**Kick-off: driverless orchard spraying vehicle**

Our customer rents plant-protection machines to fruit and tea growers. They want a driverless, electric air-blast sprayer that follows planned rows by satellite and treats both sides in one pass. Hirers scrape posts, cross ruts at full load and wash machines carelessly. The customer's mechanics must repair it outdoors with hand tools.

**It must**
- carry 420 L of water and 58 L of chemical, to the brim; the chemical container is exchanged in the field
- reach canopies 4 m high at up to 7 bar, with each side's aim adjustable by 12° up and down
- make at least 90 L/h of acidic functional water on board, from clear water and salt
- drive at 4.5 km/h and work 1.8 h per charge at a mean 4.5 kW, on a 60 V supply; the customer's chargers give 40 A
- make short climbs of 12° on soil with full tanks, and hold there without power
- keep every wheel on the ground with one of them 140 mm up on a ridge
- turn within a 4.5 m radius without tearing the grass

**Limits**
- 4.0 m long, 1.25 m wide with the wheels straight, and 2.4 m high, for trailer and hail nets
- 650 kg empty; 120 mm ground clearance
- IP54; fan guards to ISO 13857; emergency stops on the machine and by radio
- the customer's satellite antenna, 205 mm across with a 5/8-11 thread, needs open sky above everything else

**Business**
We plan 200 a year at a works cost of €14,000. We have a general fabrication shop with machining, welding and paint. Foundries, forges, extruders, plastics moulders, printers, spring makers, electronics assemblers and drive-component dealers are all within reach.

Please come back with a layout, the loads behind it and an honest list of weak spots.

The designer's answer:

## What the orchard asks of the machine

I budgeted 515 kg empty, but the pieces sum to about 598 kg. With 478 kg of liquid that makes 1,076 kg, or 10.56 kN. I take half of this on the front axle and two thirds on the rear, so that gentle slopes are covered, and double it for shocks.

- **Climb:** 12° with a rolling resistance of 0.1 needs 10.56 × (0.208 + 0.098) = 3.23 kN.
- **Energy:** 4.5 kW × 1.8 h = 8.1 kWh.
- **Ridge:** 140 mm across the 950 mm track tilts one axle by 8.5° against the other.

## Where the weight, the air and the drive go

| Question | Chosen | Rejected, and why |
|---|---|---|
| Water | Tank between the axles, centre 1,020 mm behind the front one | At the tail, 640 mm behind the rear axle, 420 kg would take 153 kg off the steered wheels |
| Air | Two side-facing fans | One fan of equal area needs an 840 mm duct, and the sides can't be aimed separately |
| Turning | Steered front wheels | Skid steering needs about 0.7 × 10.56 × 1.76 / 2 = 6.5 kN·m of scrub, which tears grass |
| Ridges | Front axle on a central pivot | A rigid frame lifts a wheel; springs at each wheel cost more and add wearing joints |
| Drive | One motor, locking differential | Two motors need two controllers and two brakes, and if one wheel slips half the torque is lost |

The €14,000 aim settles the last row. From front to rear come the water unit under its hood, the mast, the tank over the battery, the chemical tank and pump, and the fans.

## A frame that lets the tyres swing

The frame is welded from hollow section, 40 mm across the rails. A second pair runs below the main rails. Posts tie the two levels together and reach further down to carry the battery's tray. The front rails lap inside the main rails to make room for steered tyres.

The axle swings ±10° on a 30 mm pin, which gives 950 × sin 10° = 165 mm between the front wheels. Polyurethane buffers end the travel. At full lock and full swing I estimate 14 mm between tyre and frame, or 9 mm with a buffer fully loaded.

The beam is 40 × 80 × 4 mm. With 5.3 kN on each wheel, shocks included, 385 mm outside the pivot plates, it sees 2.03 kN·m / 16,200 mm³ = 125 MPa; S355 yields at 355 MPa. Ruts repeat the load, so fatigue at the plates' welds and in the lapped rails has to be worked out.

## Steering

One 6,000 N actuator pushes a 100 mm lever on the left knuckle, and a tie rod turns the right one. At the worst lock the effective lever is 79 mm, so 470 N·m remain. Turning at a standstill on dry ground needs about 0.7 × 5,280 N × √(0.170² / 8 + 0.115²) m = 480 N·m, from the tyre's width and its 115 mm offset from the kingpin. The actuator can't give that, so the controller must steer only while the machine rolls.

With 35° of inner lock and a 1,760 mm wheelbase, the bumper's outer corner sweeps a radius of 4.1 m.

## Drive and brake

A 3 kW motor at 3,000 rpm through 60:1 turns 560 mm tyres at 50 rpm, or 5.3 km/h. The axle gives 520 N·m rated and 990 N·m peak. At a 0.28 m radius that is 1.86 and 3.54 kN. The peak exceeds what the 12° climb needs by under a tenth; the rated torque only covers about 4°.

If the locked differential sends 990 N·m to one wheel, the half shaft sees 187 MPa in shear at its key seat, counted as a 30 mm round. The wheel's 7.0 kN, 47 mm further out, adds 125 MPa in bending, together √(125² + 3 × 187²) = 347 MPa. Heat-treated 42CrMo4 yields at about 650 MPa; fatigue at the key seat is still to be calculated.

The spring-applied brake holds 25 × 60 = 1,500 N·m. The slope asks 10,560 × 0.208 × 0.28 = 615 N·m. The differential locks itself when power is off, so a slipping wheel does not let the other one roll.

## Air, spray and guards

Each fan takes 8 N·m at 1,760 rpm, or 1.5 kW, matching its motor. The duct is 592 mm inside, with 5 mm at the blade tips. Each head swings ±15° on trunnions and is clamped by a hand lever.

The inlet guard's slots are 8 mm. The outlet's are 15 mm, widening to 19 mm at the rim, with the blades more than 120 mm behind them. Eight nozzles sit on each stainless ring.

The pump gives 25 L/min. About 10 returns to stir the tank, so 15 is sprayed and 420 L lasts 28 minutes. The chemical tank leaves after one star knob and a dry-break coupling are undone.

The electrolysis cell passes 120 L/h: 105 acidic to the tank and 15 alkaline to a lye can, which hangs in a steel tray between the rails.

## How the pieces are made at 200 a year

| Pieces | Material | Process and what it asks |
|---|---|---|
| Frame, mast, axle beam | S235, S355 | Sawn tube and laser-cut plate, welded in jigs; square cuts nearly everywhere |
| Pins, stub axles, half shafts | 42CrMo4 | Turned and ground |
| Wheel hubs | Ductile iron | Sand cast, turned all over |
| Rims, fan ducts | S355, DC01 | Spun; round shapes with open bends |
| Water and chemical tanks | HDPE | Rotationally moulded; even walls of 6 and 5 mm, large radii |
| Hood, skirt | ASA, 3 mm | Vacuum formed as two shells opening toward each other, 3° draft |
| Nose, fan blades | ASA, PA6-GF30 | Injection moulded; the nose has screw wells and a sensor recess, and there are 2,800 blades a year |
| Lamp housings | PA12 | Powder printed, no tool |
| Electrics cover | Aluminium 5052 | Cut, folded, welded; foam gaskets |

An injection mould for a hood over 900 mm long would not pay back at this volume; forming tools do.

Motors, gearbox, actuator, pumps, valves, lye can, battery, tyres, bearings and sensors are bought.

## Wiring and hoses

The 60 V, 150 Ah battery holds 9.0 kWh. Drive, fans, pump, cell and 24 V converter at their ratings draw (3,000 + 3,000 + 500 + 300 + 840) / 60 = 127 A before losses, so the main fuse is 175 A. The motor controllers and the computer sit in one sealed box above the battery, and cables enter through grommets.

Two stop buttons, a radio receiver and a tilt switch drop the safety relay. It opens the contactor, sets the brake and shuts the valves. Hoses to the fan heads flex when these are aimed. The mast's leads run inside it, except the bullet camera's, which loops down outside to a plug.

## Building and mending it

Weld and coat the frame, then bolt up the rear axle and pin in the front one. Battery, lye can, electrics and covers follow, then fans, pump, tanks, water unit, hood and mast. Wheels go on last.

For the customer's mechanics, fuses sit behind one side door, and computer and safety relay behind the other. Larger units come out through a top lid once the tank is lifted off on its tray. Bumper, tail carrier and mast unbolt when bent.

## Check against the brief

| Target | Verdict |
|---|---|
| 420 L and 58 L, field exchange | Volumes met; exchange missed for a full chemical tank: at over 60 kg it needs two people, a hoist and lifting points, whose hold in the 5 mm wall has to be worked out and proved |
| 4 m canopy | Missed in near rows: from 1.2 m up, 15° of aim and about 12° of spread reach 4 m only 2.8 / tan 27° = 5.5 m away. Tilted much further, the heads' inlets would meet and low leaves stay dry, so vanes and nozzles at each outlet must turn part of the spray up, by what the row spacing asks, which may cost width; throw to be tested |
| 7 bar | Pump rated 10 bar; pressure with all nozzles open to be tested |
| Aim 12° | Met, 15° |
| Acidic water 90 L/h | Met by rating, 105 L/h |
| 4.5 km/h | Met, 5.3 km/h |
| 1.8 h at 4.5 kW, 60 V | Met when new, 9.0 / 4.5 = 2.0 h; missed once more than a tenth of the capacity has aged away, so the battery's size or renewal must be agreed; mean load on soft soil to be tested |
| Climb and hold 12° | Brake met, 1,500 against 615 N·m. Short climbs not shown: 3.23 of 3.54 kN rests on a guessed rolling resistance, to be measured; a 70:1 gearbox would give more and still reach 4.5 km/h. With two thirds of the weight on the driven wheels they need a grip of 0.47; grip on wet soil to be tested. Wet grass, at 0.3, fails; may such slopes be left out? |
| 140 mm ridge | Met, 165 mm |
| 4.5 m turn | Met, 4.1 m by geometry; grip and grass to be tested |
| 4.0 × 1.25 × 2.4 m | Met: 3.62 × 1.12 × 2.13 m |
| 650 kg | To be weighed; budget 515 kg, sum of the pieces about 598 kg |
| 120 mm clearance | 156 mm under the gearbox, tyres unloaded; met if the load squashes them by under 36 mm, to be measured |
| IP54 | To be tested, also with the jets that careless washing brings |
| ISO 13857 | Met as drawn by slot size and distance: up to 8 mm needs 20 mm, up to 20 mm needs 120 mm. The inlet's slots have nothing in hand and the outlet's rim has 1 mm, so each guard must be gauged |
| Stops | Rear button met. The front one lies 0.3 m in from the side, between hood and tank, and must move outward; the radio has a receiver, but its transmitter isn't in the model yet |
| Antenna | Met; topmost piece |
| Hand-tool repair | Met for bolted units; pressed bushes and bearings can't be changed outdoors, so axle parts are stocked with these pressed in and swapped whole. Missed for the welded frame; may a bent one go to a workshop? |
| €14,000 | Not costed, which quotes and shop hours must settle; single drive, sawn-tube frame, formed hood and printed housings serve it |

Weak spots, all still open:
- Climbs beyond about 4° are limited in time; the motor's maker has to say how long it bears 18 N·m.
- A charge takes 150 / 40 = 3.75 h, twice the working time. Does that suit the customer, or is a second battery wanted?
- Acidic water is made far more slowly than it is sprayed; can the hirers wait for it? The alkaline stream can burn skin and eyes, so a vented 30 L can catches it, 15 × 1.8 = 27 L per charge. A whole tankful takes 420 / 120 = 3.5 h and would overfill the can with 15 × 3.5 = 53 L, so its float switch stops the feed pump and the brine pump, and with them the cell. It is emptied by a cock behind the left front wheel, with gloves and goggles, where lye is accepted. Full, and with the tank filled again, it adds 30 kg; the 12° climb then needs 3.32 of the 3.54 kN.
- The bumper has ultrasonic sensors but no contact edge, so a sure stop for people is missed. It needs a soft one that covers the tyres too, and a safety-rated radar that sees people sooner, both wired to the safety relay. The edge alone can't be deep enough: with half the weight on the braked wheels and a grip of 0.3 on wet grass, 4.5 km/h takes 1.25² / (0.3 × 9.81) = 0.53 m to stop, to be measured, and the length limit leaves 4.0 − 3.62 = 0.38 m. The edge's shape round the steered tyres and the radar's field have to be worked out from the measured stop.
- The tank sits high, so side slopes need a tilt test. A tilt switch in the stop circuit halts the machine, and is set well short of the angle found, but above the 8.5° by which a rear wheel on a ridge tilts the frame; until then the machine stays off side slopes.
- The electrics lid has 450 mm between screws at its ends, where the sheet can bow off its seal, so each end needs one more screw.

The vanes and nozzles that turn spray up, the chemical tank's lifting points, the contact edge and the safety-rated radar are not in the model below. They, the tilt test, the answer on bent frames and the other open points above hold up release.

design.py (build123d, millimetres) builds the pieces and their assembly, and ends with product, the parts list, where each made piece names the folder of its shop programs. Its other words: bodies: what moves as one, the first standing still; joins: how the copies of a body hold; joints: a tree, each at 0 in the pose drawn; flexible: thin and springy; stops: copies that meet at the end of a range; loops: pins that close a linkage; couples: gears, screws, belts and cables; rolls: how it runs on the floor; cables: drawn only; order: each copy with the way it comes from, and how far; show: about six seconds of the product at work; along: threaded on before the wire is fixed; carries: the load of its use; yearly: how many are made in a year; spec: the ratings, loads, sizes and flows of such a product; drives: what moves each axis; tools: tool points with their payload; unit: two parts of one bought reducer or screw. Part 1 of 7:

FILE: design.py
"""Driverless orchard sprayer. x runs rearward from the front axle, y to its right, z up from the floor."""
import functools
import math

from build123d import *


SIDES = (-1, 1)  # left, right
FORE, AFT, LEFT, RIGHT, DOWN, UP = (-1, 0, 0), (1, 0, 0), (0, -1, 0), (0, 1, 0), (0, 0, -1), (0, 0, 1)
STAND = (Align.CENTER, Align.CENTER, Align.MIN)

# Standard fasteners and threads
CLEAR = {3: 3.4, 4: 4.5, 5: 5.5, 6: 6.6, 8: 9, 10: 11, 12: 13.5}  # ISO 273, medium
PITCH = {3: 0.5, 4: 0.7, 5: 0.8, 6: 1, 8: 1.25, 10: 1.5, 12: 1.75, 20: 2.5, 24: 3}
CAP_HEAD = {3: 5.5, 4: 7, 5: 8.5, 6: 10, 8: 13, 10: 16}  # ISO 4762
BUTTON_HEAD = {4: 7.6, 5: 9.5, 6: 10.5, 8: 14}  # ISO 7380
FLATS = {4: 7, 8: 13, 10: 16, 12: 18, 20: 30, 24: 36}
HEX_HEAD = {8: 5.3, 10: 6.4, 12: 7.5}  # ISO 4017
LOCK_NUT = {4: (3.2, 5), 8: (6.8, 9.2), 10: (8.4, 11.4), 12: (10.8, 14.4), 20: (18, 24), 24: (21.5, 28.7)}  # ISO 7040: hexagon, over all
WASHER = {12: (13, 24, 2.5), 20: (21, 37, 3), 24: (25, 44, 4)}  # ISO 7089
G_HALF, G_QUARTER, UNC_5_8 = (20.955, 1.814), (13.157, 1.337), (15.875, 2.309)  # diameter and pitch of G1/2, G1/4 and 5/8-11
TAPPING, TAPPING_PILOT = 4.8, 3.8
HUB_KEYWAY = {6: 2.8, 8: 3.3, 10: 3.3}  # DIN 6885: its depth, by the key's width
SLEEVE_D = {6: 11, 10: 20, 12: 20}  # of the sleeves that are welded into a hollow section where a bolt goes through it
WELD_NUT_HOLE = 7  # for the pilot of an M5 weld nut
RIVET_NUT = {4: (6.1, 9, 4.5, 1), 5: (7, 11, 5.5, 1.3), 6: (9, 12.5, 6.5, 3)}  # where a screw goes into a thin wall: hole, length as set, thread, grams
FOAM_T, FOAM_GAP = 6, 4  # the gaskets as cut, and as their spacers let them be squeezed
FOOT_T = 4  # of the bought units that stand on two M5 screws


def stepped(start, steps, edge=0, bore=False):
    """Points (radius, z) along steps (diameter, where it ends), with a chamfer on each edge that stands out."""
    points, way = [], -1 if bore else 1
    for k, (d, end) in enumerate(steps):
        near = [steps[i][0] if 0 <= i < len(steps) else d - way * 8 * edge for i in (k - 1, k + 1)]
        first, last = (edge if way * (d - other) > 4 * edge else 0 for other in near)
        points += [(d / 2 - way * first, start), (d / 2, start + first), (d / 2, end - last), (d / 2 - way * last, end)]
        start = end
    return list(dict.fromkeys(points))


# Running gear
WHEELBASE, TRACK, AXLE_Z = 1760, 950, 280

# Frame: hollow sections, all 40 across the rails' plane
TUBE, DEEP, WALL = 40, 60, 2.5
RAIL_Y = 345
FRAME_HALF, BETWEEN = RAIL_Y + TUBE / 2, 2 * RAIL_Y - TUBE
UNDER_Z = 555  # underside of the bumper and of the members beneath the rails
FRONT_RAIL_X, FRONT_RAIL_END, FRONT_RAIL_Y = -595, 500, RAIL_Y - TUBE  # they lap inside the main rails, clear of the tyres at full lock with full swing
FRONT_HALF, FRONT_BETWEEN = FRONT_RAIL_Y + TUBE / 2, 2 * FRONT_RAIL_Y - TUBE
BUMPER_ARM_END, DOUBLER_X = -330, 356
MAIN_RAIL_X, MAIN_RAIL_END, MAIN_RAIL_Z = 205, 2170, UNDER_Z + DEEP
MAIN_MIDDLE, MAIN_TOP = MAIN_RAIL_Z + TUBE / 2, MAIN_RAIL_Z + TUBE
BELLY_POSTS, BELLY_LOW, BELLY_TOP = (675, 1375), 205, 525
BELLY_X, BELLY_LONG = sum(BELLY_POSTS) / 2, BELLY_POSTS[1] - BELLY_POSTS[0] - TUBE
STUB_X, STUB_WIDE = 828, 120
DECK_X, DECK_END, DECK_Z = 520, 1440, 740
DECK_TOP = DECK_Z + TUBE
DECK_SCREWS = (600, 980, 1340)
PUMP_BEARERS = (1625, 1895)
BOX_X, BOX_Y = 315, -227
PIVOT_Z, PIVOT_TUBE_X, PIVOT_TUBE_WIDE, PIVOT_TUBE_WALL, CHEEK_T, PIVOT_D, PIVOT_END = 490, 145, 80, 3.5, 10, 30, 20
CHEEK_X, PIVOT_TUBE_HALF = PIVOT_TUBE_X - PIVOT_TUBE_WIDE / 2, FRONT_HALF - 2 * WALL
BUFFER_Y, BUFFER_D, BUFFER_HIGH, BUFFER_STUD, STOP_BAR_T = 255, 50, 45, 10, 25
PAD_Z, PAD_T, PAD_BOLTS = 335, 10, (130, 36)
CARRIER_Z, CARRIER_HIGH, CARRIER_END, CARRIER_BOLTS = 435, 80, 2835, (2225, 2385)
FISH_T, TOW_TUBE_X, TOW_TUBE_WIDE = 6, 2315, 120
BUMPER, BUMPER_LONG, BUMPER_X, LUG_T = 70, 762, -630, 10
SONARS, SONAR_THREAD, BUMPER_WAY = (-245, -150, 150, 245), (18, 1), 20
BUMPER_SLOT_Y, BUMPER_SLOT = 322, (14, 32)
EYE_X, EYE_Z, EYE_PLATE_Y, EYE_PLATE_T = 290, 578, 330, 10
FRONT_SADDLES, TAIL_SADDLE, SADDLE_EYE, TAIL_PLATE = (-395, 25), 2778, 27, (70, 96, 4)
PLINTH_SCREWS = (-500, -290, -80, 130)
HOOP_X, HOOP_D, HOOP_WALL, HOOP_TOP, HOOP_BEND, HOOP_SLEEVES, HOOP_KNOB_Y = 1954, 30, 2, 1292, 90, (MAIN_TOP + 20, 823, 1075), -250
SHEET, THIN = 2.5, 1.5
FRONT_REFLECTOR, REAR_REFLECTOR, REFLECTOR_SIZE = (552, 452), (1388, 402), (58, 80, 6)
ARM_POINT, RAIL_POINT, FRONT_GUSSET_POINT, REAR_GUSSET_POINT = (-364, 580), (-250, MAIN_MIDDLE), (497, 457), (1415, 455)  # x, z of the fixing points for mudguards
POST_POINTS, POST_FOOT = (255, 546), 16
STOP_SCREWS, STOP_Y, STOP_Z = 54, 250, 720
FAN_X, FAN_Z, ARCH_R, ARCH_BOLTS = 2400, 910, 410, 120

# Belly box
BAR_T, TRAY_Z, TRAY_LIP, TRAY_BOLTS = 12, 208, 275, (-260, 0, 260)
PANEL_LOW, PANEL_TOP, STRIP_HIGH = 222, BELLY_TOP - DEEP, 50
PANEL_TOP_SCREWS, PANEL_TOP_Z, PANEL_LOW_SCREWS, PANEL_LOW_Z = (775, 1185, 1242), 435, (730, BELLY_X, 1320), 252
BATTERY, BATTERY_SCREWS = (620, 560, 225), (540, 480)
POWER_SCREWS_Y = 260

PANEL_SCREWS = [(x, PANEL_TOP_Z) for x in PANEL_TOP_SCREWS] + [(x, PANEL_LOW_Z) for x in PANEL_LOW_SCREWS]
BATTERY_POLES = (-40, (130, 170))

# Wheels: a split 12 inch rim. z runs outward from the wheel's middle plane
RIM_T, RIM_BEND, PILOT = 2.5, 6, 104
RIM_LINE = [(PILOT / 2 + 0.25, 0), (127, 0), (131, 40), (150, 44), (150, 73), (165, 78)]
WHEEL_PCD, WHEEL_BOLTS, RIM_PCD, RIM_SCREWS = 170, 8, 222, 8
VALVE_HOLE, VALVE_ANGLE = 11.5, 112.5  # for a TR13 valve, in the outer half's well
DISC_D, DISC_T = 240, 8
TYRE_HALF, LUGS, BEAD_R = 85, 17, 149  # the beads are stretched onto the 305 seats
TYRE_OUTSIDE = [(BEAD_R, 68), (166, 76), (176, 81), (205, 85), (246, 78), (257, 40)]
TYRE_INSIDE = [(246, 0), (244, 44), (230, 68), (205, 72), (180, 68), (164, 56), (BEAD_R, 56)]
LUG_PLAN = [(62, -9), (66, 8), (8, 56), (-12, 95), (-38, 95), (-14, 42)]  # round the tyre, across it
FLANGE_D, FLANGE_T, HUB_END, CAP_SEAT, CAP_DEPTH = 196, 14, 30, 80, 8
FLANGE_BACK = -RIM_T - FLANGE_T

# Front hub on taper roller bearings
INNER_BEARING, OUTER_BEARING = (30, 62, 17.25, 16, 14), (25, 52, 16.25, 15, 13)  # 30206 and 30205: bore, outside, width, cone, cup
INNER_CUP_Z, OUTER_CUP_Z, FRONT_HUB_Z, FRONT_SEAL = -28, -1, -55, (40, 62, 7)
FRONT_HUB = (stepped(FRONT_HUB_Z, [(84, FLANGE_BACK), (FLANGE_D, -RIM_T), (PILOT, HUB_END)], 1),
             stepped(FRONT_HUB_Z, [(INNER_BEARING[1] - 0.06, INNER_CUP_Z), (45, OUTER_CUP_Z), (OUTER_BEARING[1] - 0.06, HUB_END - CAP_DEPTH), (CAP_SEAT, HUB_END)], 1, bore=True))

# Front axle and steering but for the tie rod
KINGPIN_Y, KINGPIN_D, KINGPIN_BUSH, LEAD_IN = 360, 25, (25, 32, 25), 0.6
KNUCKLE, KNUCKLE_LOW, KNUCKLE_TOP = 60, 245, 340
THRUST = (25, 42, 11)  # 51105
KING_BOSS, KING_BOSS_ROUND, KING_BOSS_LOW, KING_BOSS_TOP = 45, 20, KNUCKLE_TOP + THRUST[2], 462
NIPPLE_Z = (KING_BOSS_LOW + KING_BOSS_TOP) / 2
BEAM_HIGH, BEAM_TOP, BEAM_WALL = 80, 460, 4
PIVOT_BOSS_D, PIVOT_BUSH, PIVOT_PLATE_T = 52, (PIVOT_D, 38, 30, 46, 4), 8
PIVOT_BOSS_HALF = CHEEK_X - CHEEK_T - PIVOT_BUSH[4] - 0.5
PIVOT_BOSS = (stepped(-PIVOT_BOSS_HALF, [(PIVOT_BOSS_D, PIVOT_BOSS_HALF)]), stepped(-PIVOT_BOSS_HALF, [(PIVOT_BUSH[1], PIVOT_BOSS_HALF)], 1, bore=True))
SWING, LOCK = 10, 35  # degrees each way of the axle and of the inner wheel
ARM_T, ARM_LONG = 12, 120
ARM_OUT = round(ARM_LONG * KINGPIN_Y / WHEELBASE)  # Ackermann: the arms point at the rear axle's middle
BALL_WIDE, BALL_SPACER, ROD_END_LONG, ROD_END_SHOWS = 16, 4, 54, 32
TIE_Y, TIE_Z = KINGPIN_Y + ARM_OUT, KNUCKLE_LOW + BALL_SPACER + BALL_WIDE / 2
LEVER, LEVER_Z, LEVER_T, ACTUATOR_PINS, PIN_D = 100, 328, 6, 395, 10
ACTUATOR_Y = ACTUATOR_PINS - KINGPIN_Y
KNUCKLE_OUT = KINGPIN_Y + KNUCKLE / 2 - TRACK / 2
OUTER_CONE_END = OUTER_CUP_Z + OUTER_BEARING[2]
CASTLE, CASTLE_PITCH, SPLIT_PIN = (16, 22, 28, 4.5), 1.5, 4  # DIN 935 M20 x 1.5: hexagon, over all, crown, slots
SPLIT_PIN_Z = OUTER_CONE_END + WASHER[20][2] + (CASTLE[0] + CASTLE[1]) / 2
STUB_AXLE = stepped(KNUCKLE_OUT - KNUCKLE - 29, [(20, KNUCKLE_OUT - KNUCKLE + 1), (29.98, KNUCKLE_OUT), (FRONT_SEAL[0], INNER_CUP_Z - INNER_BEARING[2]),
                                                 (29.99, INNER_CUP_Z + 8), (24.99, OUTER_CONE_END - 1), (20, OUTER_CONE_END + 29)], 1)
KINGPIN_SEAT, KINGPIN_SHOULDER, CROSS_PIN, CROSS_PIN_DOWN = 44, KING_BOSS_TOP + 0.3 - KNUCKLE_TOP, (8, 50, 1.5), 26
KINGPIN = stepped(-KINGPIN_SEAT, [(KINGPIN_D + 0.04, 0), (KINGPIN_D - 0.04, KINGPIN_SHOULDER), (20, KINGPIN_SHOULDER + 16)], 1)
PIVOT_PIN = stepped(-CHEEK_X - 17, [(42, -CHEEK_X - 1), (PIVOT_D - 0.05, CHEEK_X - CHEEK_T), (PIVOT_END, CHEEK_X + 31)], 1)
SWING_SENSOR, SWING_SENSOR_Y = (70, 50, 24), 130

# Rear axle. z runs outward from the wheel's middle plane
REAR_BEARING, REAR_BEARING_Z, REAR_SEAL, REAR_SEAL_Z, CIRCLIP = (35, 72, 17), -67, (50, 72, 8), -43, (75, 2.5)  # 6207-2RS; DIN 472 72 x 2.5
REAR_HUB_Z, REAR_NUT_Z = REAR_BEARING_Z + REAR_BEARING[2], 7  # the nut, at 400 N m, clamps hub and bearing, and so relieves the key
AXLE_TUBE_D, AXLE_TUBE_BORE, AXLE_TUBE_END, CASE_BORE, CASE_HALF, CASE_SEAT = 82, 64, -34, 80, 110, 60
AXLE_TUBE = (stepped(CASE_SEAT + 1 - TRACK / 2, [(CASE_BORE - 0.05, CASE_HALF - TRACK / 2), (AXLE_TUBE_D, AXLE_TUBE_END)], 1),
             stepped(CASE_SEAT + 1 - TRACK / 2, [(AXLE_TUBE_BORE, REAR_BEARING_Z), (REAR_BEARING[1], AXLE_TUBE_END)], 0.5, bore=True))
HUB_KEY, HUB_KEY_Z, SHOULDER_D, SHOULDER_Z = (10, 8, 50), -22, 45, -220  # the 6207 asks a shoulder of 42 or more on the shaft and of 65 or less in the tube
SPLINE_MODULE, SPLINE_TEETH, SPLINE_ANGLE, SPLINE_PLAY = 1, 35, 25, 0.04  # an involute spline of full depth, to which the side gears are ordered
SPLINE_TIP, SPLINE_ROOT, SPLINE_Y, SPLINE_RELIEF = SPLINE_MODULE * (SPLINE_TEETH + 2), SPLINE_MODULE * (SPLINE_TEETH - 2.5), (6, 62), (32, 14)  # the hob runs out in the relief
HALF_SHAFT = stepped(SPLINE_Y[0] - TRACK / 2, [(SPLINE_TIP, SHOULDER_Z), (SHOULDER_D, REAR_BEARING_Z), (REAR_BEARING[0] + 0.01, REAR_HUB_Z - 1),
                                                (REAR_BEARING[0] - 0.02, REAR_NUT_Z - 1), (24, REAR_NUT_Z + 36)], 1)
REAR_HUB = (stepped(REAR_HUB_Z, [(REAR_SEAL[0], AXLE_TUBE_END + 4), (84, FLANGE_BACK), (FLANGE_D, -RIM_T), (PILOT, HUB_END)], 1),
            stepped(REAR_HUB_Z, [(REAR_BEARING[0], REAR_NUT_Z), (CAP_SEAT, HUB_END)], 1, bore=True))
SADDLE_T, TUBE_FLANGE_D, TUBE_FLANGE_T, TUBE_PCD, TUBE_SCREWS = 8, 142, 10, 112, 6
STAGES, GEAR_RADII, INPUT_ANGLE, MOTOR_FACE_Y = (7.5, 8), (10, 13.5), 32, 45  # ratio and pinion's pitch radius of each stage
RATIO, LAY_AT = round(STAGES[0] * STAGES[1]), GEAR_RADII[1] * (1 + STAGES[1])
INPUT_AT = LAY_AT + GEAR_RADII[0] * (1 + STAGES[0])
LOCK_SOLENOID = (-56, 40, 140)  # y, diameter, top above the axle
DRIVE_MOTOR = dict(d=150, long=190, flange=200, rotor=80, stack=100, pilot=110, journal=25)
DRIVE_PCD, DRIVE_SHAFT, DRIVE_KEY, BRAKE_KEY = 178, 20, (6, 6, 28), (6, 6, 20)
BRAKE_D, BRAKE_LONG, BRAKE_PCD, BRAKE_FLANGE, AIR_GAP, ENCODER_SCREWS = 148, 63.9, 132, 9, 0.3, 72

# Fan heads. z runs from the outlet toward the inlet, y up
OUTLET_Y, DUCT_R, DUCT_T, DUCT_BEND, INLET_Z = 450, 296, 1.5, 8, 260
DUCT_LINE = [(276, 0), (DUCT_R, 0), (DUCT_R, 212), (338, INLET_Z), (366, INLET_Z)]
DUCT_OUT = DUCT_R + DUCT_T
BAND_Z, BAND_WIDE, BAND_T, RING_ARC = 135, 60, 3, 359.98  # the ends of a rolled ring are butt welded
SPOKES, GUARD_PCD, GUARD_T, INLET_PCD, SPIDER_T = 8, 564, 2, 708, 6
WIRE, OUTLET_SPIRAL, INLET_SPIRAL, SPIDER_CENTRE = 3, (62, 18, 24), (111, 11, 42), 224  # first radius, pitch, half turns; ISO 13857: slots under 20 and under 12
RING_D, RING_WALL, RING_Z, NOZZLES, NOZZLE_THREAD, FEED_D, FEED_ANGLE = 20, 3, 55, 8, (10, 1), 12, 225
RING_R = DUCT_OUT + RING_D / 2
NOZZLE_WAY, NOZZLE_BOSS, DRIP_STOP_LONG = 6, (16, 10), 14
HANDLE_Z = 22
AIM, AIM_Z, AIM_PIN, AIM_SEAT, AIM_STOP_T, AIM_NOSE, FRICTION_T = 15, 175, 16, 8.7, 10, (28, 40), 3
ARCH_SECTION, ARCH_Z, ARCH_FOOT_T, YOKE_T, YOKE_DROP = (30, 80, 2), 885, 8, 8, 90
YOKE_OUT = ARCH_R - ARCH_SECTION[0] / 2
SHROUD_R, SHROUD_T, SHROUD_WIDE, SHROUD_ARC, SHROUD_LAND = ARCH_R + ARCH_SECTION[0] / 2, 1.5, 240, 90, 30
SHROUD_WINDOW, SHROUD_SCREWS = (-38, -12, 160), (-42, 0, 42)  # degrees rearward from the top; the window's width
TRUNNION_END = YOKE_OUT - YOKE_T - FRICTION_T
TRUNNION_D, TRUNNION_LONG, TRUNNION_THREAD = 32, TRUNNION_END - DUCT_OUT - BAND_T, 24
FAN_MOTOR = dict(d=130, long=130, flange=180, rotor=66, stack=65, pilot=80, journal=25)
FAN_PCD, FAN_SHAFT, FAN_KEY, FAN_KEY_Z, FAN_SHAFT_END = 158, 19, (6, 6, 32), -24, -44
FAN_HUB_END, FAN_HUB_FLOOR, FAN_HUB_PCD, FAN_SPIGOT = -100, -46, 48, (34, 4)
FAN_HUB = (stepped(FAN_HUB_END - FAN_SPIGOT[1], [(FAN_SPIGOT[0] - 0.04, FAN_HUB_END), (60, -60), (44, -4)], 1),
           stepped(FAN_HUB_END - FAN_SPIGOT[1], [(28, FAN_HUB_FLOOR), (FAN_SHAFT, -4)], 0.5, bore=True))
BLADES, BLADE_PITCH, BLADE_T, TIP_GAP, BLADE_RIVETS = 7, 30, 4, 5, (90, 118)
STAR_T, STAR_R, STAR_ARM, FLAP_X, FLAP_LONG = 5, 70, 22, (76, 132), 36

AIM_SLEEVE = (stepped(-18, [(AIM_PIN - 0.05, 0), (32, 5)], 0.4), stepped(-18, [(12.5, 5)]))

# Water tank, about its own middle, from its underside
TRAY_T, TANK_X, TANK_LONG, TANK_WIDE, TANK_TOP, TANK_WALL = 2, 1020, 990, 750, 1420, 6
TANK_Z = DECK_TOP + TRAY_T
TANK_HIGH = TANK_TOP - TANK_Z
TANK_ROUNDS, BAND_RISE, CORNER_BAND = (130, 60, 25), 6, (305, 235)  # corners, shoulder and foot; where a corner's band ends on side and end
TANK_END = TANK_LONG / 2 - BAND_RISE
TANK_SEAM, SEAM_STEP, RAMP = 115, 2, 22
TANK_RIBS, RIB_LOW, RIB_RISE, RECESS_HALF, RECESS_TOP, RECESS_DEEP, RECESS_ROUND = (-110, 225), 370, 3, 180, 550, 20, 14
FILLER_X, FILLER_BOSS, FILLER_NECK, FILLER_PITCH = 105, (236, 24), (184, 58), 6  # diameter and height of the boss and of the neck on it
GRIP_X, GRIP, GRIP_LEG, GRIP_BAR, GRIP_ROUND = 785, (382, 50, 75), 42, 26, 8
TANK_INSERTS, TRAY_END, TRAY_BEARERS = [(x, s * 290) for x in (610, 1350) for s in SIDES], 1535, (835, 1125)
TAIL_HOLE, TAIL_FLANGE, SOCKET_HIGH, SOCKET_SPIGOT, SOCKET_BORE, INSERT_D = 24, 5, 12, 20, 14, 24
DRAIN_VALVE, DRAIN_AT, SUMP_AT, LEVEL_AT, JET_AT = (1513, -340), (1466, -190), (1466, 225), (-20, 835), (150, 835)  # drain and suction leave through the floor
DRAIN_WAY, DRAIN_DROPS, SUCTION_RISER = (Vector(DRAIN_AT) - Vector(DRAIN_VALVE)).normalized(), (27, 57), 1531  # the valve's inlet and outlet lie so far under the tank
MARK_Z, MARK, FRONT_MARK, SIDE_MARK = 270, (4, 1.2), (-105, 35), (315, 400)  # level marks: height, width and depth, their ends
FRONT_TAILS = [(70, 835), (125, 950)]  # y, z: to and from the water unit

# Chemical tank
BAY_Z, BAY_X, BAY_LONG = MAIN_TOP + TUBE + SHEET, 1760, 340
CAN_Y, CAN, CAN_TOP, CAN_WALL, CAN_ROUNDS = -190, 336, 1268, 5, (60, 40, 20)
CAN_X, CAN_HIGH = BAY_X + (BAY_LONG - CAN) / 2, CAN_TOP - BAY_Z
CAN_BOSS, CAN_NECK, COUPLING_AT, LOCK_Z = (200, 8), (156, 42), (-110, 758), 752  # the star knob screws the tank to its cradle's back

# Pump bay. The valve panel faces right; x and z of what it carries
VALVE_PANEL_Y, VALVE_PANEL_TOP, SUCTION_Z, SUCTION_OUT = 2.5, 1030, 835, 55
SELECTOR, FILTER = (1672, SUCTION_Z, 90, 100), (1820, SUCTION_Z, 112, 70)
MANIFOLD, MANIFOLD_X, MANIFOLD_Z, MANIFOLD_PORTS, MANIFOLD_SCREWS = (210, 60, 50), 1755, 980, (-65, 0, 65), [(-32, -20), (32, 20)]
MANIFOLD_BORE, PORT_THREAD, PORT_DEPTH, VALVE_REACH = (16, 180), 12, 24, 50  # a section valve's outlet swings past its neighbours as it is screwed in
MANIFOLD_Y = VALVE_PANEL_Y + MANIFOLD[2] / 2
PUMP_Y, PUMP_AXIS, PUMP_FEET, PUMP_X, MOUNT_HIGH = 250, 75, (130, 130), 1720, 20
SUCTION_AT, SUCTION_BORE, FILTER_HEAD = (VALVE_PANEL_Y + SUCTION_OUT, SUCTION_Z), 19, SUCTION_OUT + 34

# Hood and skirt: two vacuum-formed shells that open toward each other, since the body narrows above and below their seam
HOOD_WALL, HOOD_ROUND, DRAFT = 3, 16, 3
HOOD_HALF, HOOD_SEAM, HOOD_TOP, HOOD_REAR, SEAM_GAP = 350, 872, 1175, 255, 2
CHEEK_LOW, CHEEK_SEAM = 790, (283, 322)  # the cheeks reach down into the skirt: y of their lower and upper corners
NOSE_TOP, NOSE_HALF = 958, 160
BROW, NOSE_PEAK, NOSE_FOOT = (-600, 1105), (-662, NOSE_TOP), (-672, CHEEK_LOW)  # x, z down the middle of the front
CREASE_FRONT, CREASE_REAR = (-638, 342, 1014), (160, 338, 1078)
EAVE_FRONT, EAVE_REAR, RIDGE = (-500, 305, 1133), (145, 310, 1160), (-495, 130, HOOD_TOP)
CORNER_SIDE, CORNER_REAR = (150, HOOD_HALF), (HOOD_REAR, 215)
SCOOP_FRONT, SCOOP_REAR, SCOOP_Y, SCOOP_RISE = -360, 10, 280, 45
CROWN_X, CROWN_D, CROWN_HIGH, CROWN_SCREWS = -180, 300, 10, 70
VENT_X, HATCH, HATCH_GAP, HATCH_T = -425, (110, 190), 12, 2
VENT_Y, VENT_D, VENT_SCREWS, VENT_FAN, BRINE_Y, BRINE_CAP = 45, 76, 71.5, (80, 25), -48, 56  # vent and brine filler lie under the hatch
HOOD_DOOR_AT, HOOD_DOOR, HOOD_DOOR_LAP = (-200, 951), (450, 150), 22  # in the right flank, for the probes, the pumps and the cell
MAST_X, MAST_BOLTS, MAST_BORE = PIVOT_TUBE_X, 104, 44
SKIRT_LOW, SKIRT_STEP, SKIRT_STEP_X, SKIRT_CHAMFER = 722, 24, -345, 26
SKIRT_WINDOW, SKIRT_SCREWS, SKIRT_SCREW_Y = ((-520, 195), 225, 60), (-560, -420, 120), 262
PLINTH_X, PLINTH_HALF, PLINTH_T = (-590, 195), 290, 2
PLINTH_HOLES, PLINTH_HOLE = [(110, -150), (110, 150)], 60  # ways for hoses and cables
NOSE_WALL, NOSE_WAIST, NOSE_HIP, NOSE_CHIN = 3, (-684, 116, 880), (-688, 172, 748), (-650, 140, 655)
NOSE_SCREWS, NOSE_SCREW_Z, NOSE_WINDOW = 160, 685, ((-118, 118), (848, 950))
RADAR_AT, NOSE_CAMERA_Z, NOSE_DRAFT, NOSE_FLOOR = (-645, 917), 862, 1.5, 3.5
LAMP_WINDOW, LAMP_DEPTH, LAMP_WALL, LAMP_DROP = [(178, 880), (298, 917), (280, 832), (202, 833)], 30, 2.5, 12  # y, z

# Functional-water unit on the plinth: x, y, and the length and width of each foot
CELL, CELL_SUPPLY, BRINE_TANK = (-55, -110, 170, 150), (-50, 135, 170, 120, 50, 4), (-425, 0, 180, 300)
FEED_PUMP, DOSING_PUMP, PROBE_BLOCK, HOOD_IO = (-265, -104, 110, 90), (-265, -10, 110, 70), (-265, 130, 110, 130), (-50, 20, 176, 70, 30, 14)
STOP_RECEIVER = (-400, 188, 130, 60, 35, 2)
WATER_UNITS = [CELL, CELL_SUPPLY, BRINE_TANK, FEED_PUMP, DOSING_PUMP, PROBE_BLOCK, HOOD_IO, STOP_RECEIVER]
BULKHEAD_HALF, BULKHEAD_SCREWS, BULKHEAD_FLANGE, PROBES = 200, 340, 30, (-30, 0, 30)
CELL_PORTS, CELL_VENT_Z = [(-10, 202), (22, 180), (10, 230)], 267  # y, z: water, brine, acidic outlet
LYE_PORT, LYE_AT, LYE_FLOAT = (-30, 202), (420, -123), (440, 160)  # y, z of the alkaline outlet on the cell's back; x, y of its hose and of the float switch on the lye can
LYE_CAN, LYE_X, LYE_Z, LYE_INSERTS, LYE_LEG = (240, 630, 230), 500, 266, 200, (530, 140)  # the can's tray hangs between the rail doublers by two legs: their middle and width
LYE_SCREWS, LYE_SCREW_Z, LYE_TOP = (480, 580), 590, LYE_Z + TRAY_T + LYE_CAN[2]  # near the rails' neutral axis
CHECK_VALVE, FLOW_SWITCH, FLOAT_VENT = (20, 35, 8), (20, 45, 8), (34, 55, 5)  # diameter, length, hose
PUMP_PORT_Y, PUMP_PORT_Z, PROBE_PORT_Y, PROBE_PORT_Z = 16, 100, 54, 60

# Mast: heights above the floor
MAST, MAST_WALL, MAST_PLATE_T, MAST_FOOT = 70, 3, 12, 180
POST_TOP = HOOD_TOP - HOOD_WALL - MAST_PLATE_T
FOOT_TOP = HOOD_TOP + FOAM_GAP + MAST_PLATE_T
SLEEVE, SLEEVE_TOP, STEP_Z, UPPER, CAP_T = 80, 1300, 1660, 60, 5
COLLAR, COLLAR_T = 96, 10
HEAD_Z, HEAD, HEAD_HIGH, HEAD_WALL, EYE_THREAD = 1825, 120, 80, 4, (20, 1.5)
NECK_TOP, NECK_FLANGE, NECK_FLANGE_T = 1990, 115, 8
PEDESTAL_Z, PEDESTAL_HIGH, PEDESTAL_D, PEDESTAL_PCD, BEACON_ANGLE, BEACON_Z = NECK_TOP + NECK_FLANGE_T, 54, 90, 76, 220, 28
PEDESTAL = (stepped(0, [(PEDESTAL_D, 8), (PEDESTAL_D - 4, PEDESTAL_HIGH), (UNC_5_8[0], PEDESTAL_HIGH + 20)], 1), stepped(0, [(25, 40), (8, PEDESTAL_HIGH + 20)]))
ANTENNA_D, BULLET_Z, BULLET_Y, BULLET_SCREWS = 205, 1710, -65, 30
SOCKET_Z, SOCKET_THREAD, PLUG_X, PLUG_TOP, POST_WAY_Z, POST_WAY = 1255, (25, 1.5), 240, 1390, 675, 25

# Side box
SIDE_BOX, SIDE_BOX_Z, SIDE_BOX_TOP, SIDE_BOX_T = (106, 155), 700, 1068, 2
BOX_STAND, BOX_STAND_TOP, BOX_SCREWS, BOX_SCREW_Z, KEY_Z = (100, 150, 3), 770, 70, 728, 990
BOX_FACE = BOX_Y - BOX_STAND[1] / 2 - SIDE_BOX_T
ISOLATOR_AT, ISOLATOR_SCREWS = (BOX_X - 8, BOX_Y + 22), 68
CHARGE_AT, CHARGE_THREAD = (-268, 880), (32, 1.5)  # y and z on the box's back
BACK_TAB, BACK_INSET, RAIN_LIP = (18, 20, 4), 12, 6  # the back unscrews, to wire the box and to retighten the isolator's studs
BACK_SCREWS = [(x, y) for x in (BACK_INSET, SIDE_BOX[1] - BACK_INSET) for y in (100, 340)]

# Power box between the rails. A bought unit: x, y, length and width of its foot, height, number of sockets
POWER_PLATE, POWER_PLATE_T = (BELLY_LONG + 2 * TUBE - 10, 600), 5
POWER_Z = BELLY_TOP + POWER_PLATE_T
COVER, COVER_TOP, COVER_T, COVER_FLANGE = (650, 510), 700, 1.5, (680, 560, 3)  # its seams are welded all round, and it stands on a gasket
COVER_LOW, COVER_SCREWS = POWER_Z + FOAM_GAP + COVER_FLANGE[2], [(x, s * 268) for x in (-300, -100, 100, 300) for s in SIDES]
DOOR, DOOR_RIM, DOOR_Z = (594, 152), 24, 618  # one in each side: the fuses lie behind the right one, computer and safety relay behind the left
DOOR_SCREWS = [(k * (DOOR[0] - DOOR_RIM) / 6, s * (DOOR[1] - DOOR_RIM) / 2) for k in (-3, -1, 1, 3) for s in SIDES]
LID, LID_T, LID_RIM = (630, 490), 2, 40
LID_SCREWS = [(k * (LID[0] - LID_RIM) / 2, s * (LID[1] - LID_RIM) / 2) for k in (-1, 0, 1) for s in SIDES]
GROMMET_HOLE, WAY_Z, FRONT_WAYS, REAR_WAYS = 60, 655, (-190, -60, 90), (-150, 0, 170)
PLATE_WAYS = [(BELLY_X + BATTERY_POLES[0], sum(BATTERY_POLES[1]) / 2), (BELLY_X, -120)]
TRACTION, CONVERTER, STEERING = (1062, 40, 220, 150, 60, 6), (800, 125, 180, 100, 50, 6), (780, 25, 140, 70, 35, 6)
INVERTERS = [(1260, y, 160, 90, 45, 4) for y in (40, -60, -160)]  # right fan, left fan, pump
DISTRIBUTOR, SAFETY_RELAY, COMPUTER = (1255, 183, 160, 110, 35, 10), (1085, -208, 130, 56, 70, 8), (810, -184, 200, 110, 55, 12)
CONTACTOR, FUSE, CONVERTER_FUSE = (1090, 152, 96, 70, 70, 4), (950, 213, 130, 50, 30, 2), (1075, 213, 76, 50, 30, 4)
TILT_SWITCH = (1120, -108, 100, 60, 30, 2)
POWER_UNITS = [TRACTION, CONVERTER, STEERING, *INVERTERS, DISTRIBUTOR, SAFETY_RELAY, COMPUTER, CONTACTOR, FUSE, CONVERTER_FUSE, TILT_SWITCH]
BOARD_AT, BOARD, BOARD_HOLES, STANDOFF = (868, -75), (160, 100, 1.6), (150, 90), 12
BOARD_PLUGS = {"supply": (-56, 42, 2), "safety": (-36, 42, 3), "brake": (-14, 42, 2), "left valve": (6, 42, 2), "right valve": (26, 42, 2), "selector": (46, 42, 2),
               "computer": (-54, -42, 3), "drives": (-28, -42, 3), "hood": (0, -42, 4), "pressure": (28, -42, 2), "level": (48, -42, 2)}  # x, y, poles


# ---------------------------------------------------------------- features that many pieces share

def sin(degrees):
    return math.sin(math.radians(degrees))


def cos(degrees):
    return math.cos(math.radians(degrees))


def tan(degrees):
    return math.tan(math.radians(degrees))


def circle_of(diameter, count, first=0, z=0):
    return [(diameter / 2 * cos(first + 360 * k / count), diameter / 2 * sin(first + 360 * k / count), z) for k in range(count)]


def corners(long, wide, z=0, x=0):
    return [(x + i * long / 2, j * wide / 2, z) for i in SIDES for j in SIDES]


def facing(point, way):
    return Plane(point, z_dir=way).location


def block(x, y, z, mode=Mode.ADD):
    """A box between the limits given along each axis."""
    with Locations(tuple(sum(limits) / 2 for limits in (x, y, z))):
        Box(*(abs(b - a) for a, b in (x, y, z)), mode=mode)


def boss(points, d, long, way=UP, mode=Mode.ADD):
    with Locations(*[facing(point, way) for point in points]):
        Cylinder(d / 2, long, align=STAND, mode=mode)


def drill(points, d, depth, way=DOWN):
    boss(points, d, depth, way, Mode.SUBTRACT)


def blind(points, d, depth, way=DOWN):
    """A hole that ends in the drill's point."""
    drill(points, d, depth, way)
    with Locations(*[facing(Vector(point) + Vector(way) * depth, way) for point in points]):
        Cone(d / 2, 0, d / 2 / tan(59), align=STAND, mode=Mode.SUBTRACT)


def tap(points, d, depth, way=DOWN):
    """A blind thread: its core hole goes three pitches deeper."""
    drill(points, d, depth, way)
    blind(points, d - PITCH[d], depth + 3 * PITCH[d], way)


def key_seat(d, z, wide, long, deep):
    """A round-ended seat for a DIN 6885 A key on the +x side of a shaft."""
    with BuildSketch(Plane((d / 2 - deep, 0, z), x_dir=UP, z_dir=AFT), mode=Mode.PRIVATE) as seat:
        SlotOverall(long, wide)
    extrude(seat.sketch, amount=2 * deep, mode=Mode.SUBTRACT)


def keyway(d, z, wide):
    block((0, d / 2 + HUB_KEYWAY[wide]), (-wide / 2, wide / 2), z, Mode.SUBTRACT)


def box_section(plane, wide, high, wall):
    with BuildSketch(plane, mode=Mode.PRIVATE) as section:
        RectangleRounded(wide, high, 2 * wall)
        RectangleRounded(wide - 2 * wall, high - 2 * wall, wall, mode=Mode.SUBTRACT)
    return section.sketch


def pipe_section(d, bore, plane=Plane.XY):
    with BuildSketch(plane, mode=Mode.PRIVATE) as section:
        Circle(d / 2)
        Circle(bore / 2, mode=Mode.SUBTRACT)
    return section.sketch


def outline(points, radius=0, plane=Plane.XY):
    """A closed figure with round corners; its face looks along the plane's normal."""
    turn = sum(a[0] * b[1] - a[1] * b[0] for a, b in zip(points, [*points[1:], points[0]]))
    with BuildSketch(plane, mode=Mode.PRIVATE) as figure:
        Polygon(*(points if turn > 0 else points[::-1]), align=None)
        if radius:
            fillet(figure.vertices(), radius)
    return figure.sketch


def rectangle(x, y, radius=0, plane=Plane.XY):
    return outline([(x[0], y[0]), (x[1], y[0]), (x[1], y[1]), (x[0], y[1])], radius, plane)


def square(long, wide, radius=0, z=0):
    return rectangle((-long / 2, long / 2), (-wide / 2, wide / 2), radius, Plane.XY.offset(z))


def hexagon(flats, z=0):
    with BuildSketch(Plane.XY.offset(z), mode=Mode.PRIVATE) as figure:
        RegularPolygon(flats / 2, 6, major_radius=False)
    return figure.sketch


def mirrored(half):
    """The whole of a figure that is symmetric about its second axis."""
    return [*half, *[(-u, v) for u, v in reversed(half) if u]]


def turn(outside, inside=None, mode=Mode.ADD):
    """Revolves what lies between two lines of points (radius, z) about z."""
    inside = inside or [(0, outside[0][1]), (0, outside[-1][1])]
    revolve(outline(list(dict.fromkeys([*outside, *reversed(inside)])), plane=Plane.XZ), axis=Axis.Z, mode=mode)


def spun_section(points, radius, thickness):
    """Sheet of even thickness outside a mandrel's line of points (radius, z)."""
    with BuildSketch(Plane.XZ, mode=Mode.PRIVATE) as section:
        with BuildLine():
            FilletPolyline(*points, radius=radius)
            offset(amount=thickness, side=Side.RIGHT)
        make_face()
    return section.sketch


def fold(at, out, up, span, legs, t):
    """Flanges off a sheet's edge, whose middle is at on the underside. Legs are (angle, straight length), positive up; the inside radius is t."""
    with BuildSketch(Plane(at, x_dir=out, z_dir=Vector(out).cross(Vector(up))), mode=Mode.PRIVATE) as section:
        with BuildLine():
            ends, way = [Vector(0, 0), Vector(0, t)], Vector(1, 0)
            Line(*ends)
            for angle, long in legs:
                arcs = [JernArc(end, way, radius, angle) for end, radius in zip(ends, (2 * t, t) if angle > 0 else (t, 2 * t))]
                way = way.rotate(Axis.Z, angle)
                ends = [Line(arc @ 1, arc @ 1 + way * long) @ 1 for arc in arcs]
            Line(*ends)
        make_face()
    extrude(section.sketch, amount=span / 2, both=True)


def facet(a, b, c, inside):
    """The plane through three points, facing away from a fourth."""
    normal = (Vector(b) - Vector(a)).cross(Vector(c) - Vector(a)).normalized()
    return Plane(a, z_dir=normal if normal.dot(Vector(a) - Vector(inside)) > 0 else -normal)


def across(a, b):
    """A facet that runs straight across the robot, through two points (x, z)."""
    return [(a[0], 0, a[1]), (b[0], 0, b[1]), (a[0], 100, a[1])]


def level(z):
    return across((0, z), (100, z))


def faceted(facets, inside, radius, inset=0, both_sides=True):
    """A convex body behind its facets (three points each), with round edges; inset thins it evenly."""
    others = [[(x, -y, z) for x, y, z in points] for points in facets if both_sides and abs(facet(*points, inside).z_dir.Y) > 1e-6]
    with BuildPart(mode=Mode.PRIVATE) as body:
        with Locations(inside):
            Box(2000, 2000, 2000)
        for points in facets + others:
            split(bisect_by=facet(*points, inside).offset(-radius), keep=Keep.BOTTOM)
        offset(amount=radius - inset, kind=Kind.ARC)
    return body.part


# ---------------------------------------------------------------- standard fasteners

def shank(d, long):
    turn([(d / 2 - 0.12 * min(d, 5), -long), (d / 2, 0.12 * min(d, 5) - long), (d / 2, 0)])


def hexagon_head(flats, high):
    extrude(hexagon(flats), amount=high)
    turn([(flats / 2, 0), (flats * 0.6, flats * 0.08), (flats * 0.6, high - flats * 0.08), (flats / 2, high)], mode=Mode.INTERSECT)


@functools.cache
def make_cap_screw(d, long):
    with BuildPart() as screw:
        turn([(CAP_HEAD[d] / 2, 0), (CAP_HEAD[d] / 2, 0.9 * d), (CAP_HEAD[d] / 2 - 0.08 * d, d)])
        extrude(hexagon(0.8 * d, 0.45 * d), amount=d, mode=Mode.SUBTRACT)
        shank(d, long)
    return screw.part


@functools.cache
def make_button_screw(d, long):
    with BuildPart() as screw:
        turn([(BUTTON_HEAD[d] / 2, 0), (BUTTON_HEAD[d] / 2, 0.08 * d), (BUTTON_HEAD[d] * 0.45, 0.25 * d), (0.42 * d, 0.55 * d)])
        extrude(hexagon(0.62 * d, 0.22 * d), amount=d, mode=Mode.SUBTRACT)
        shank(d, long)
    return screw.part


@functools.cache
def make_hex_bolt(d, long):
    with BuildPart() as bolt:
        hexagon_head(FLATS[d], HEX_HEAD[d])
        shank(d, long)
    return bolt.part


@functools.cache
def make_lock_nut(d):
    body, high = LOCK_NUT[d]
    with BuildPart() as nut:
        hexagon_head(FLATS[d], body)
        turn([(0.47 * FLATS[d], body), (0.4 * FLATS[d], high)])
        drill([(0, 0, high)], d, high)
    return nut.part


@functools.cache
def make_thin_nut(d):
    with BuildPart() as nut:
        hexagon_head(FLATS[d], d / 2)
        drill([(0, 0, d)], d, d)
    return nut.part


@functools.cache
def make_weld_nut():
    with BuildPart() as nut:
        turn(stepped(-1, [(WELD_NUT_HOLE - 0.05, 0), (17, 1.5), (9, 4)]))
        drill([(0, 0, 4)], 5, 5)
    return nut.part


@functools.cache
def make_rivet_nut(d):
    """Its small head lies flush in the hole's edge; head and collar are left off"""
    hole, long, thread_long, _ = RIVET_NUT[d]
    with BuildPart() as nut:
        turn(stepped(-long, [(hole - 0.02, 0)]), stepped(-long, [(d, thread_long - long), (1.2 * d, 0)]))
    return nut.part


@functools.cache
def make_washer(d):
    bore, outside, thick = WASHER[d]
    with BuildPart() as washer:
        extrude(pipe_section(outside, bore), amount=thick)
    return washer.part


@functools.cache
def make_thumb_screw(d, long):
    with BuildPart() as screw:
        turn(stepped(0, [(3 * d, 3.5)], 0.4))  # its knurl is left off
        shank(d, long)
    return screw.part


@functools.cache
def make_tapping_screw(d, long):
    with BuildPart() as screw:
        turn([(0.1 * d, -long), (d / 2, 0.8 * d - long), (d / 2, 0), (0.95 * d, 0), (0.95 * d, 0.48 * d), (0.63 * d, 0.83 * d)])
        for x, y in ((0.5 * d, 0.1 * d), (0.1 * d, 0.5 * d)):
            block((-x, x), (-y, y), (0.4 * d, d), Mode.SUBTRACT)
    return screw.part


def make_rivet(d, grip):
    head = [(0.87 * d, 0), (0.75 * d, 0.3 * d), (0.45 * d, 0.52 * d), (0, 0.6 * d)]
    with BuildPart() as rivet:
        turn([*[(r, -grip - z) for r, z in reversed(head)], (d / 2, -grip), (d / 2, 0), *head])
    return rivet.part


def make_key(wide, high, long):
    """DIN 6885 A; it lies along z and stands on x = 0."""
    with BuildPart() as key:
        with BuildSketch(Plane((0, 0, 0), x_dir=UP, z_dir=AFT)):
            SlotOverall(long, wide)
        extrude(amount=high)
    return key.part


def make_bush(bore, d, long, flange=0, thick=0):
    """At its nominal size; as bought, a bearing bush is s7 outside and tight in an H7 bore"""
    with BuildPart() as bush:
        turn(stepped(0, [(flange, thick), (d, long)] if flange else [(d, long)], 0.5), stepped(0, [(bore, long)], 0.5, bore=True))
    return bush.part


def make_tube_plug(wide, high, wall, head=4):
    """Its ribs are drawn pressed flat"""
    with BuildPart() as plug:
        extrude(square(wide, high, 2 * wall), amount=head)
        extrude(square(wide - 2 * wall, high - 2 * wall, wall), amount=-14)
        extrude(square(wide - 4 * wall, high - 4 * wall, wall), amount=-14, mode=Mode.SUBTRACT)
    return plug.part


def make_ring(bore, d, long):
    with BuildPart() as ring:
        extrude(pipe_section(d, bore), amount=long)
    return ring.part


def make_sleeve(screw, long):
    return make_ring(CLEAR[screw], SLEEVE_D[screw] - 0.05, long)


def make_grommet(hole, wall, lining=3, barb=4):
    """The membrane that closes round the cables is left off"""
    with BuildPart() as grommet:
        turn(stepped(-3, [(hole + 2 * barb, 0), (hole, wall), (hole + 8, wall + 3)], 0.6), stepped(-3, [(hole - 2 * lining, wall + 3)]))
    return grommet.part


def ears(long, wide, z=0):
    """Where two screws hold a bought unit by its foot."""
    return [(s * (long / 2 - 8), s * (wide / 2 - 8), z) for s in SIDES]


def foot(long, wide):
    extrude(square(long, wide, 5), amount=FOOT_T)
    drill(ears(long, wide, FOOT_T), CLEAR[5], FOOT_T)


def ears_of(units, z):
    return [(x + u, y + v, z) for x, y, long, wide, *_ in units for u, v, _ in ears(long, wide)]


# ---------------------------------------------------------------- frame

def make_front_rail():
    with BuildPart() as rail:
        extrude(box_section(Plane.YZ, TUBE, TUBE, WALL), amount=FRONT_RAIL_END - FRONT_RAIL_X)
        drill([(x - FRONT_RAIL_X, 0, TUBE / 2) for x in PLINTH_SCREWS], RIVET_NUT[6][0], WALL)
        drill([(x - FRONT_RAIL_X, -TUBE / 2, 0) for x in FRONT_SADDLES], SLEEVE_D[6], TUBE, RIGHT)
        drill([(RAIL_POINT[0] - FRONT_RAIL_X, -TUBE / 2, 0)], RIVET_NUT[6][0], TUBE, RIGHT)
    return rail.part


def make_bumper_arm():
    with BuildPart() as arm:
        extrude(box_section(Plane.YZ, TUBE, DEEP, WALL), amount=BUMPER_ARM_END - FRONT_RAIL_X)
        drill([(ARM_POINT[0] - FRONT_RAIL_X, -TUBE / 2, ARM_POINT[1] - UNDER_Z - DEEP / 2)], RIVET_NUT[6][0], TUBE, RIGHT)
    return arm.part


def make_rail_doubler():
    """Under the main rail, where the front axle's load bends it most."""
    with BuildPart() as rail:
        extrude(box_section(Plane.YZ, TUBE, DEEP, WALL), amount=BELLY_POSTS[0] - TUBE / 2 - DOUBLER_X)
        drill([(x - DOUBLER_X, -TUBE / 2, LYE_SCREW_Z - UNDER_Z - DEEP / 2) for x in LYE_SCREWS], RIVET_NUT[6][0], TUBE, RIGHT)
    return rail.part


def make_main_rail():
    with BuildPart() as rail:
        extrude(box_section(Plane.YZ, TUBE, TUBE, WALL), amount=MAIN_RAIL_END - MAIN_RAIL_X)
    return rail.part


def make_belly_rail():
    with BuildPart() as rail:
        extrude(box_section(Plane.YZ, TUBE, DEEP, THIN), amount=BELLY_LONG / 2, both=True)
    return rail.part


def make_axle_brace():
    """Ties the rear axle's post to the belly, so that the wheels' push does not bend the main rail."""
    with BuildPart() as brace:
        extrude(box_section(Plane.YZ, TUBE, DEEP, WALL), amount=WHEELBASE - TUBE - BELLY_POSTS[1] - TUBE / 2)
    return brace.part


def make_deck_rail():
    with BuildPart() as rail:
        extrude(box_section(Plane.YZ, TUBE, TUBE, WALL), amount=DECK_END - DECK_X)
        drill([(x - DECK_X, -TUBE / 2, 0) for x in DECK_SCREWS], RIVET_NUT[6][0], TUBE, RIGHT)
    return rail.part


def post(wide, high, wall=WALL):
    with BuildPart() as tube:
        extrude(box_section(Plane.XY, wide, TUBE, wall), amount=high)
    return tube.part


def make_belly_post():
    with BuildPart() as tube:
        add(post(TUBE, MAIN_RAIL_Z - BELLY_LOW))
        drill([(0, -TUBE / 2, z - BELLY_LOW) for z in POST_POINTS], RIVET_NUT[6][0], WALL, RIGHT)
    return tube.part


def make_belly_stub():
    return post(STUB_WIDE, MAIN_RAIL_Z - BELLY_TOP)


def make_deck_post():
    return post(TUBE, DECK_Z - MAIN_TOP)


def make_axle_post():
    return post(2 * TUBE, MAIN_RAIL_Z - PAD_Z - PAD_T, 4)


def make_drop_post():
    return post(TUBE, MAIN_RAIL_Z - CARRIER_Z, 4)


def cross_tube(wide, high, long=BETWEEN, wall=WALL):
    extrude(box_section(Plane.ZX, high, wide, wall), amount=long / 2, both=True)


def make_cross_tube():
    with BuildPart() as tube:
        cross_tube(TUBE, TUBE, wall=THIN)
    return tube.part


def make_front_cross_tube():
    with BuildPart() as tube:
        cross_tube(TUBE, TUBE, FRONT_BETWEEN, THIN)
    return tube.part


def make_belly_cross_tube():
    with BuildPart() as tube:
        cross_tube(TUBE, TUBE)
        drill([(0, s * POWER_SCREWS_Y, TUBE / 2) for s in SIDES], RIVET_NUT[6][0], WALL)
    return tube.part


def make_box_bearer():
    with BuildPart() as tube:
        cross_tube(TUBE, TUBE, FRONT_BETWEEN)
        drill([(0, STOP_Y + s * STOP_SCREWS / 2, TUBE / 2) for s in SIDES], RIVET_NUT[4][0], WALL)
    return tube.part


def make_arch_bearer():
    with BuildPart() as tube:
        cross_tube(TUBE, TUBE)
        drill([(0, s * ARCH_BOLTS / 2, TUBE / 2) for s in SIDES], SLEEVE_D[10], TUBE)
    return tube.part


def make_pivot_tube():
    """The rails rest on its ends, which are mitred to let a steered tyre rise past them."""
    with BuildPart() as tube:
        cross_tube(PIVOT_TUBE_WIDE, DEEP, 2 * PIVOT_TUBE_HALF, PIVOT_TUBE_WALL)
        for s in SIDES:
            split(bisect_by=Plane((0, s * PIVOT_TUBE_HALF, DEEP / 2), z_dir=(0, -s, 1)))
    return tube.part

def make_pump_bearer():
    with BuildPart() as tube:
        cross_tube(TUBE, TUBE, 2 * FRAME_HALF, THIN)
    return tube.part


def make_tow_tube():
    with BuildPart() as tube:
        cross_tube(TOW_TUBE_WIDE, DEEP, 2 * FRAME_HALF)
    return tube.part


def make_carrier_rail():
    with BuildPart() as rail:
        extrude(box_section(Plane.YZ, TUBE, CARRIER_HIGH, WALL), amount=CARRIER_END - MAIN_RAIL_END)
        drill([(x - MAIN_RAIL_END, -TUBE / 2, 0) for x in CARRIER_BOLTS], SLEEVE_D[12], TUBE, RIGHT)
        drill([(TAIL_SADDLE - MAIN_RAIL_END, -TUBE / 2, 0)], SLEEVE_D[6], TUBE, RIGHT)
    return rail.part


def bumper_slots():
    """For a strap's hook."""
    wide, high = BUMPER_SLOT
    return [rectangle((y - wide / 2, y + wide / 2), (-high / 2, high / 2), 6, Plane.YZ.offset(-BUMPER / 2)) for y in (-BUMPER_SLOT_Y, BUMPER_SLOT_Y)]


def make_bumper():
    with BuildPart() as bumper:
        cross_tube(BUMPER, BUMPER, BUMPER_LONG)
        drill([(0, s * RAIL_Y, BUMPER / 2) for s in SIDES], SLEEVE_D[10], BUMPER)
        drill([(-BUMPER / 2, y, 0) for y in SONARS], SONAR_THREAD[0], WALL, AFT)
        for slot in bumper_slots():
            extrude(slot, amount=WALL, mode=Mode.SUBTRACT)
        drill([(0, 0, -BUMPER / 2)], BUMPER_WAY, WALL, UP)  # way for the sonars' leads
    return bumper.part


def make_bumper_lug():
    with BuildPart() as lug:
        extrude(outline([(-30, -25), (30, -25), (95, 15), (95, 65), (20, 65), (-30, 25)], 8), amount=LUG_T)
        drill([(0, 0, LUG_T)], 10, LUG_T)
    return lug.part


def pivot_cheek(pin):
    top = MAIN_RAIL_Z - 8 - PIVOT_Z
    with BuildPart() as cheek:
        extrude(outline(mirrored([(35, -38), (110, top - 50), (110, top)]), 12), amount=CHEEK_T)
        drill([(0, 0, CHEEK_T)], pin + 0.3, CHEEK_T)
    return cheek.part


def make_front_cheek():
    return pivot_cheek(PIVOT_D)


def make_rear_cheek():
    """The pin's shoulder is drawn up against it, so that the nut cannot pinch the bushes."""
    return pivot_cheek(PIVOT_END)


def make_stop_bar():
    with BuildPart() as bar:
        extrude(square(2 * CHEEK_X, BUFFER_D), amount=STOP_BAR_T)
        drill([(0, 0, STOP_BAR_T)], BUFFER_STUD, STOP_BAR_T)
    return bar.part


def make_tray_bar():
    with BuildPart() as bar:
        extrude(square(TUBE - 10, BETWEEN), amount=BAR_T)
        drill([(0, y, BAR_T) for y in TRAY_BOLTS], 8, BAR_T)
    return bar.part


def make_axle_pad():
    with BuildPart() as pad:
        extrude(square(PAD_BOLTS[0] + 40, PAD_BOLTS[1] + 36, 8), amount=PAD_T)
        drill(corners(*PAD_BOLTS, PAD_T), 10, PAD_T)
    return pad.part
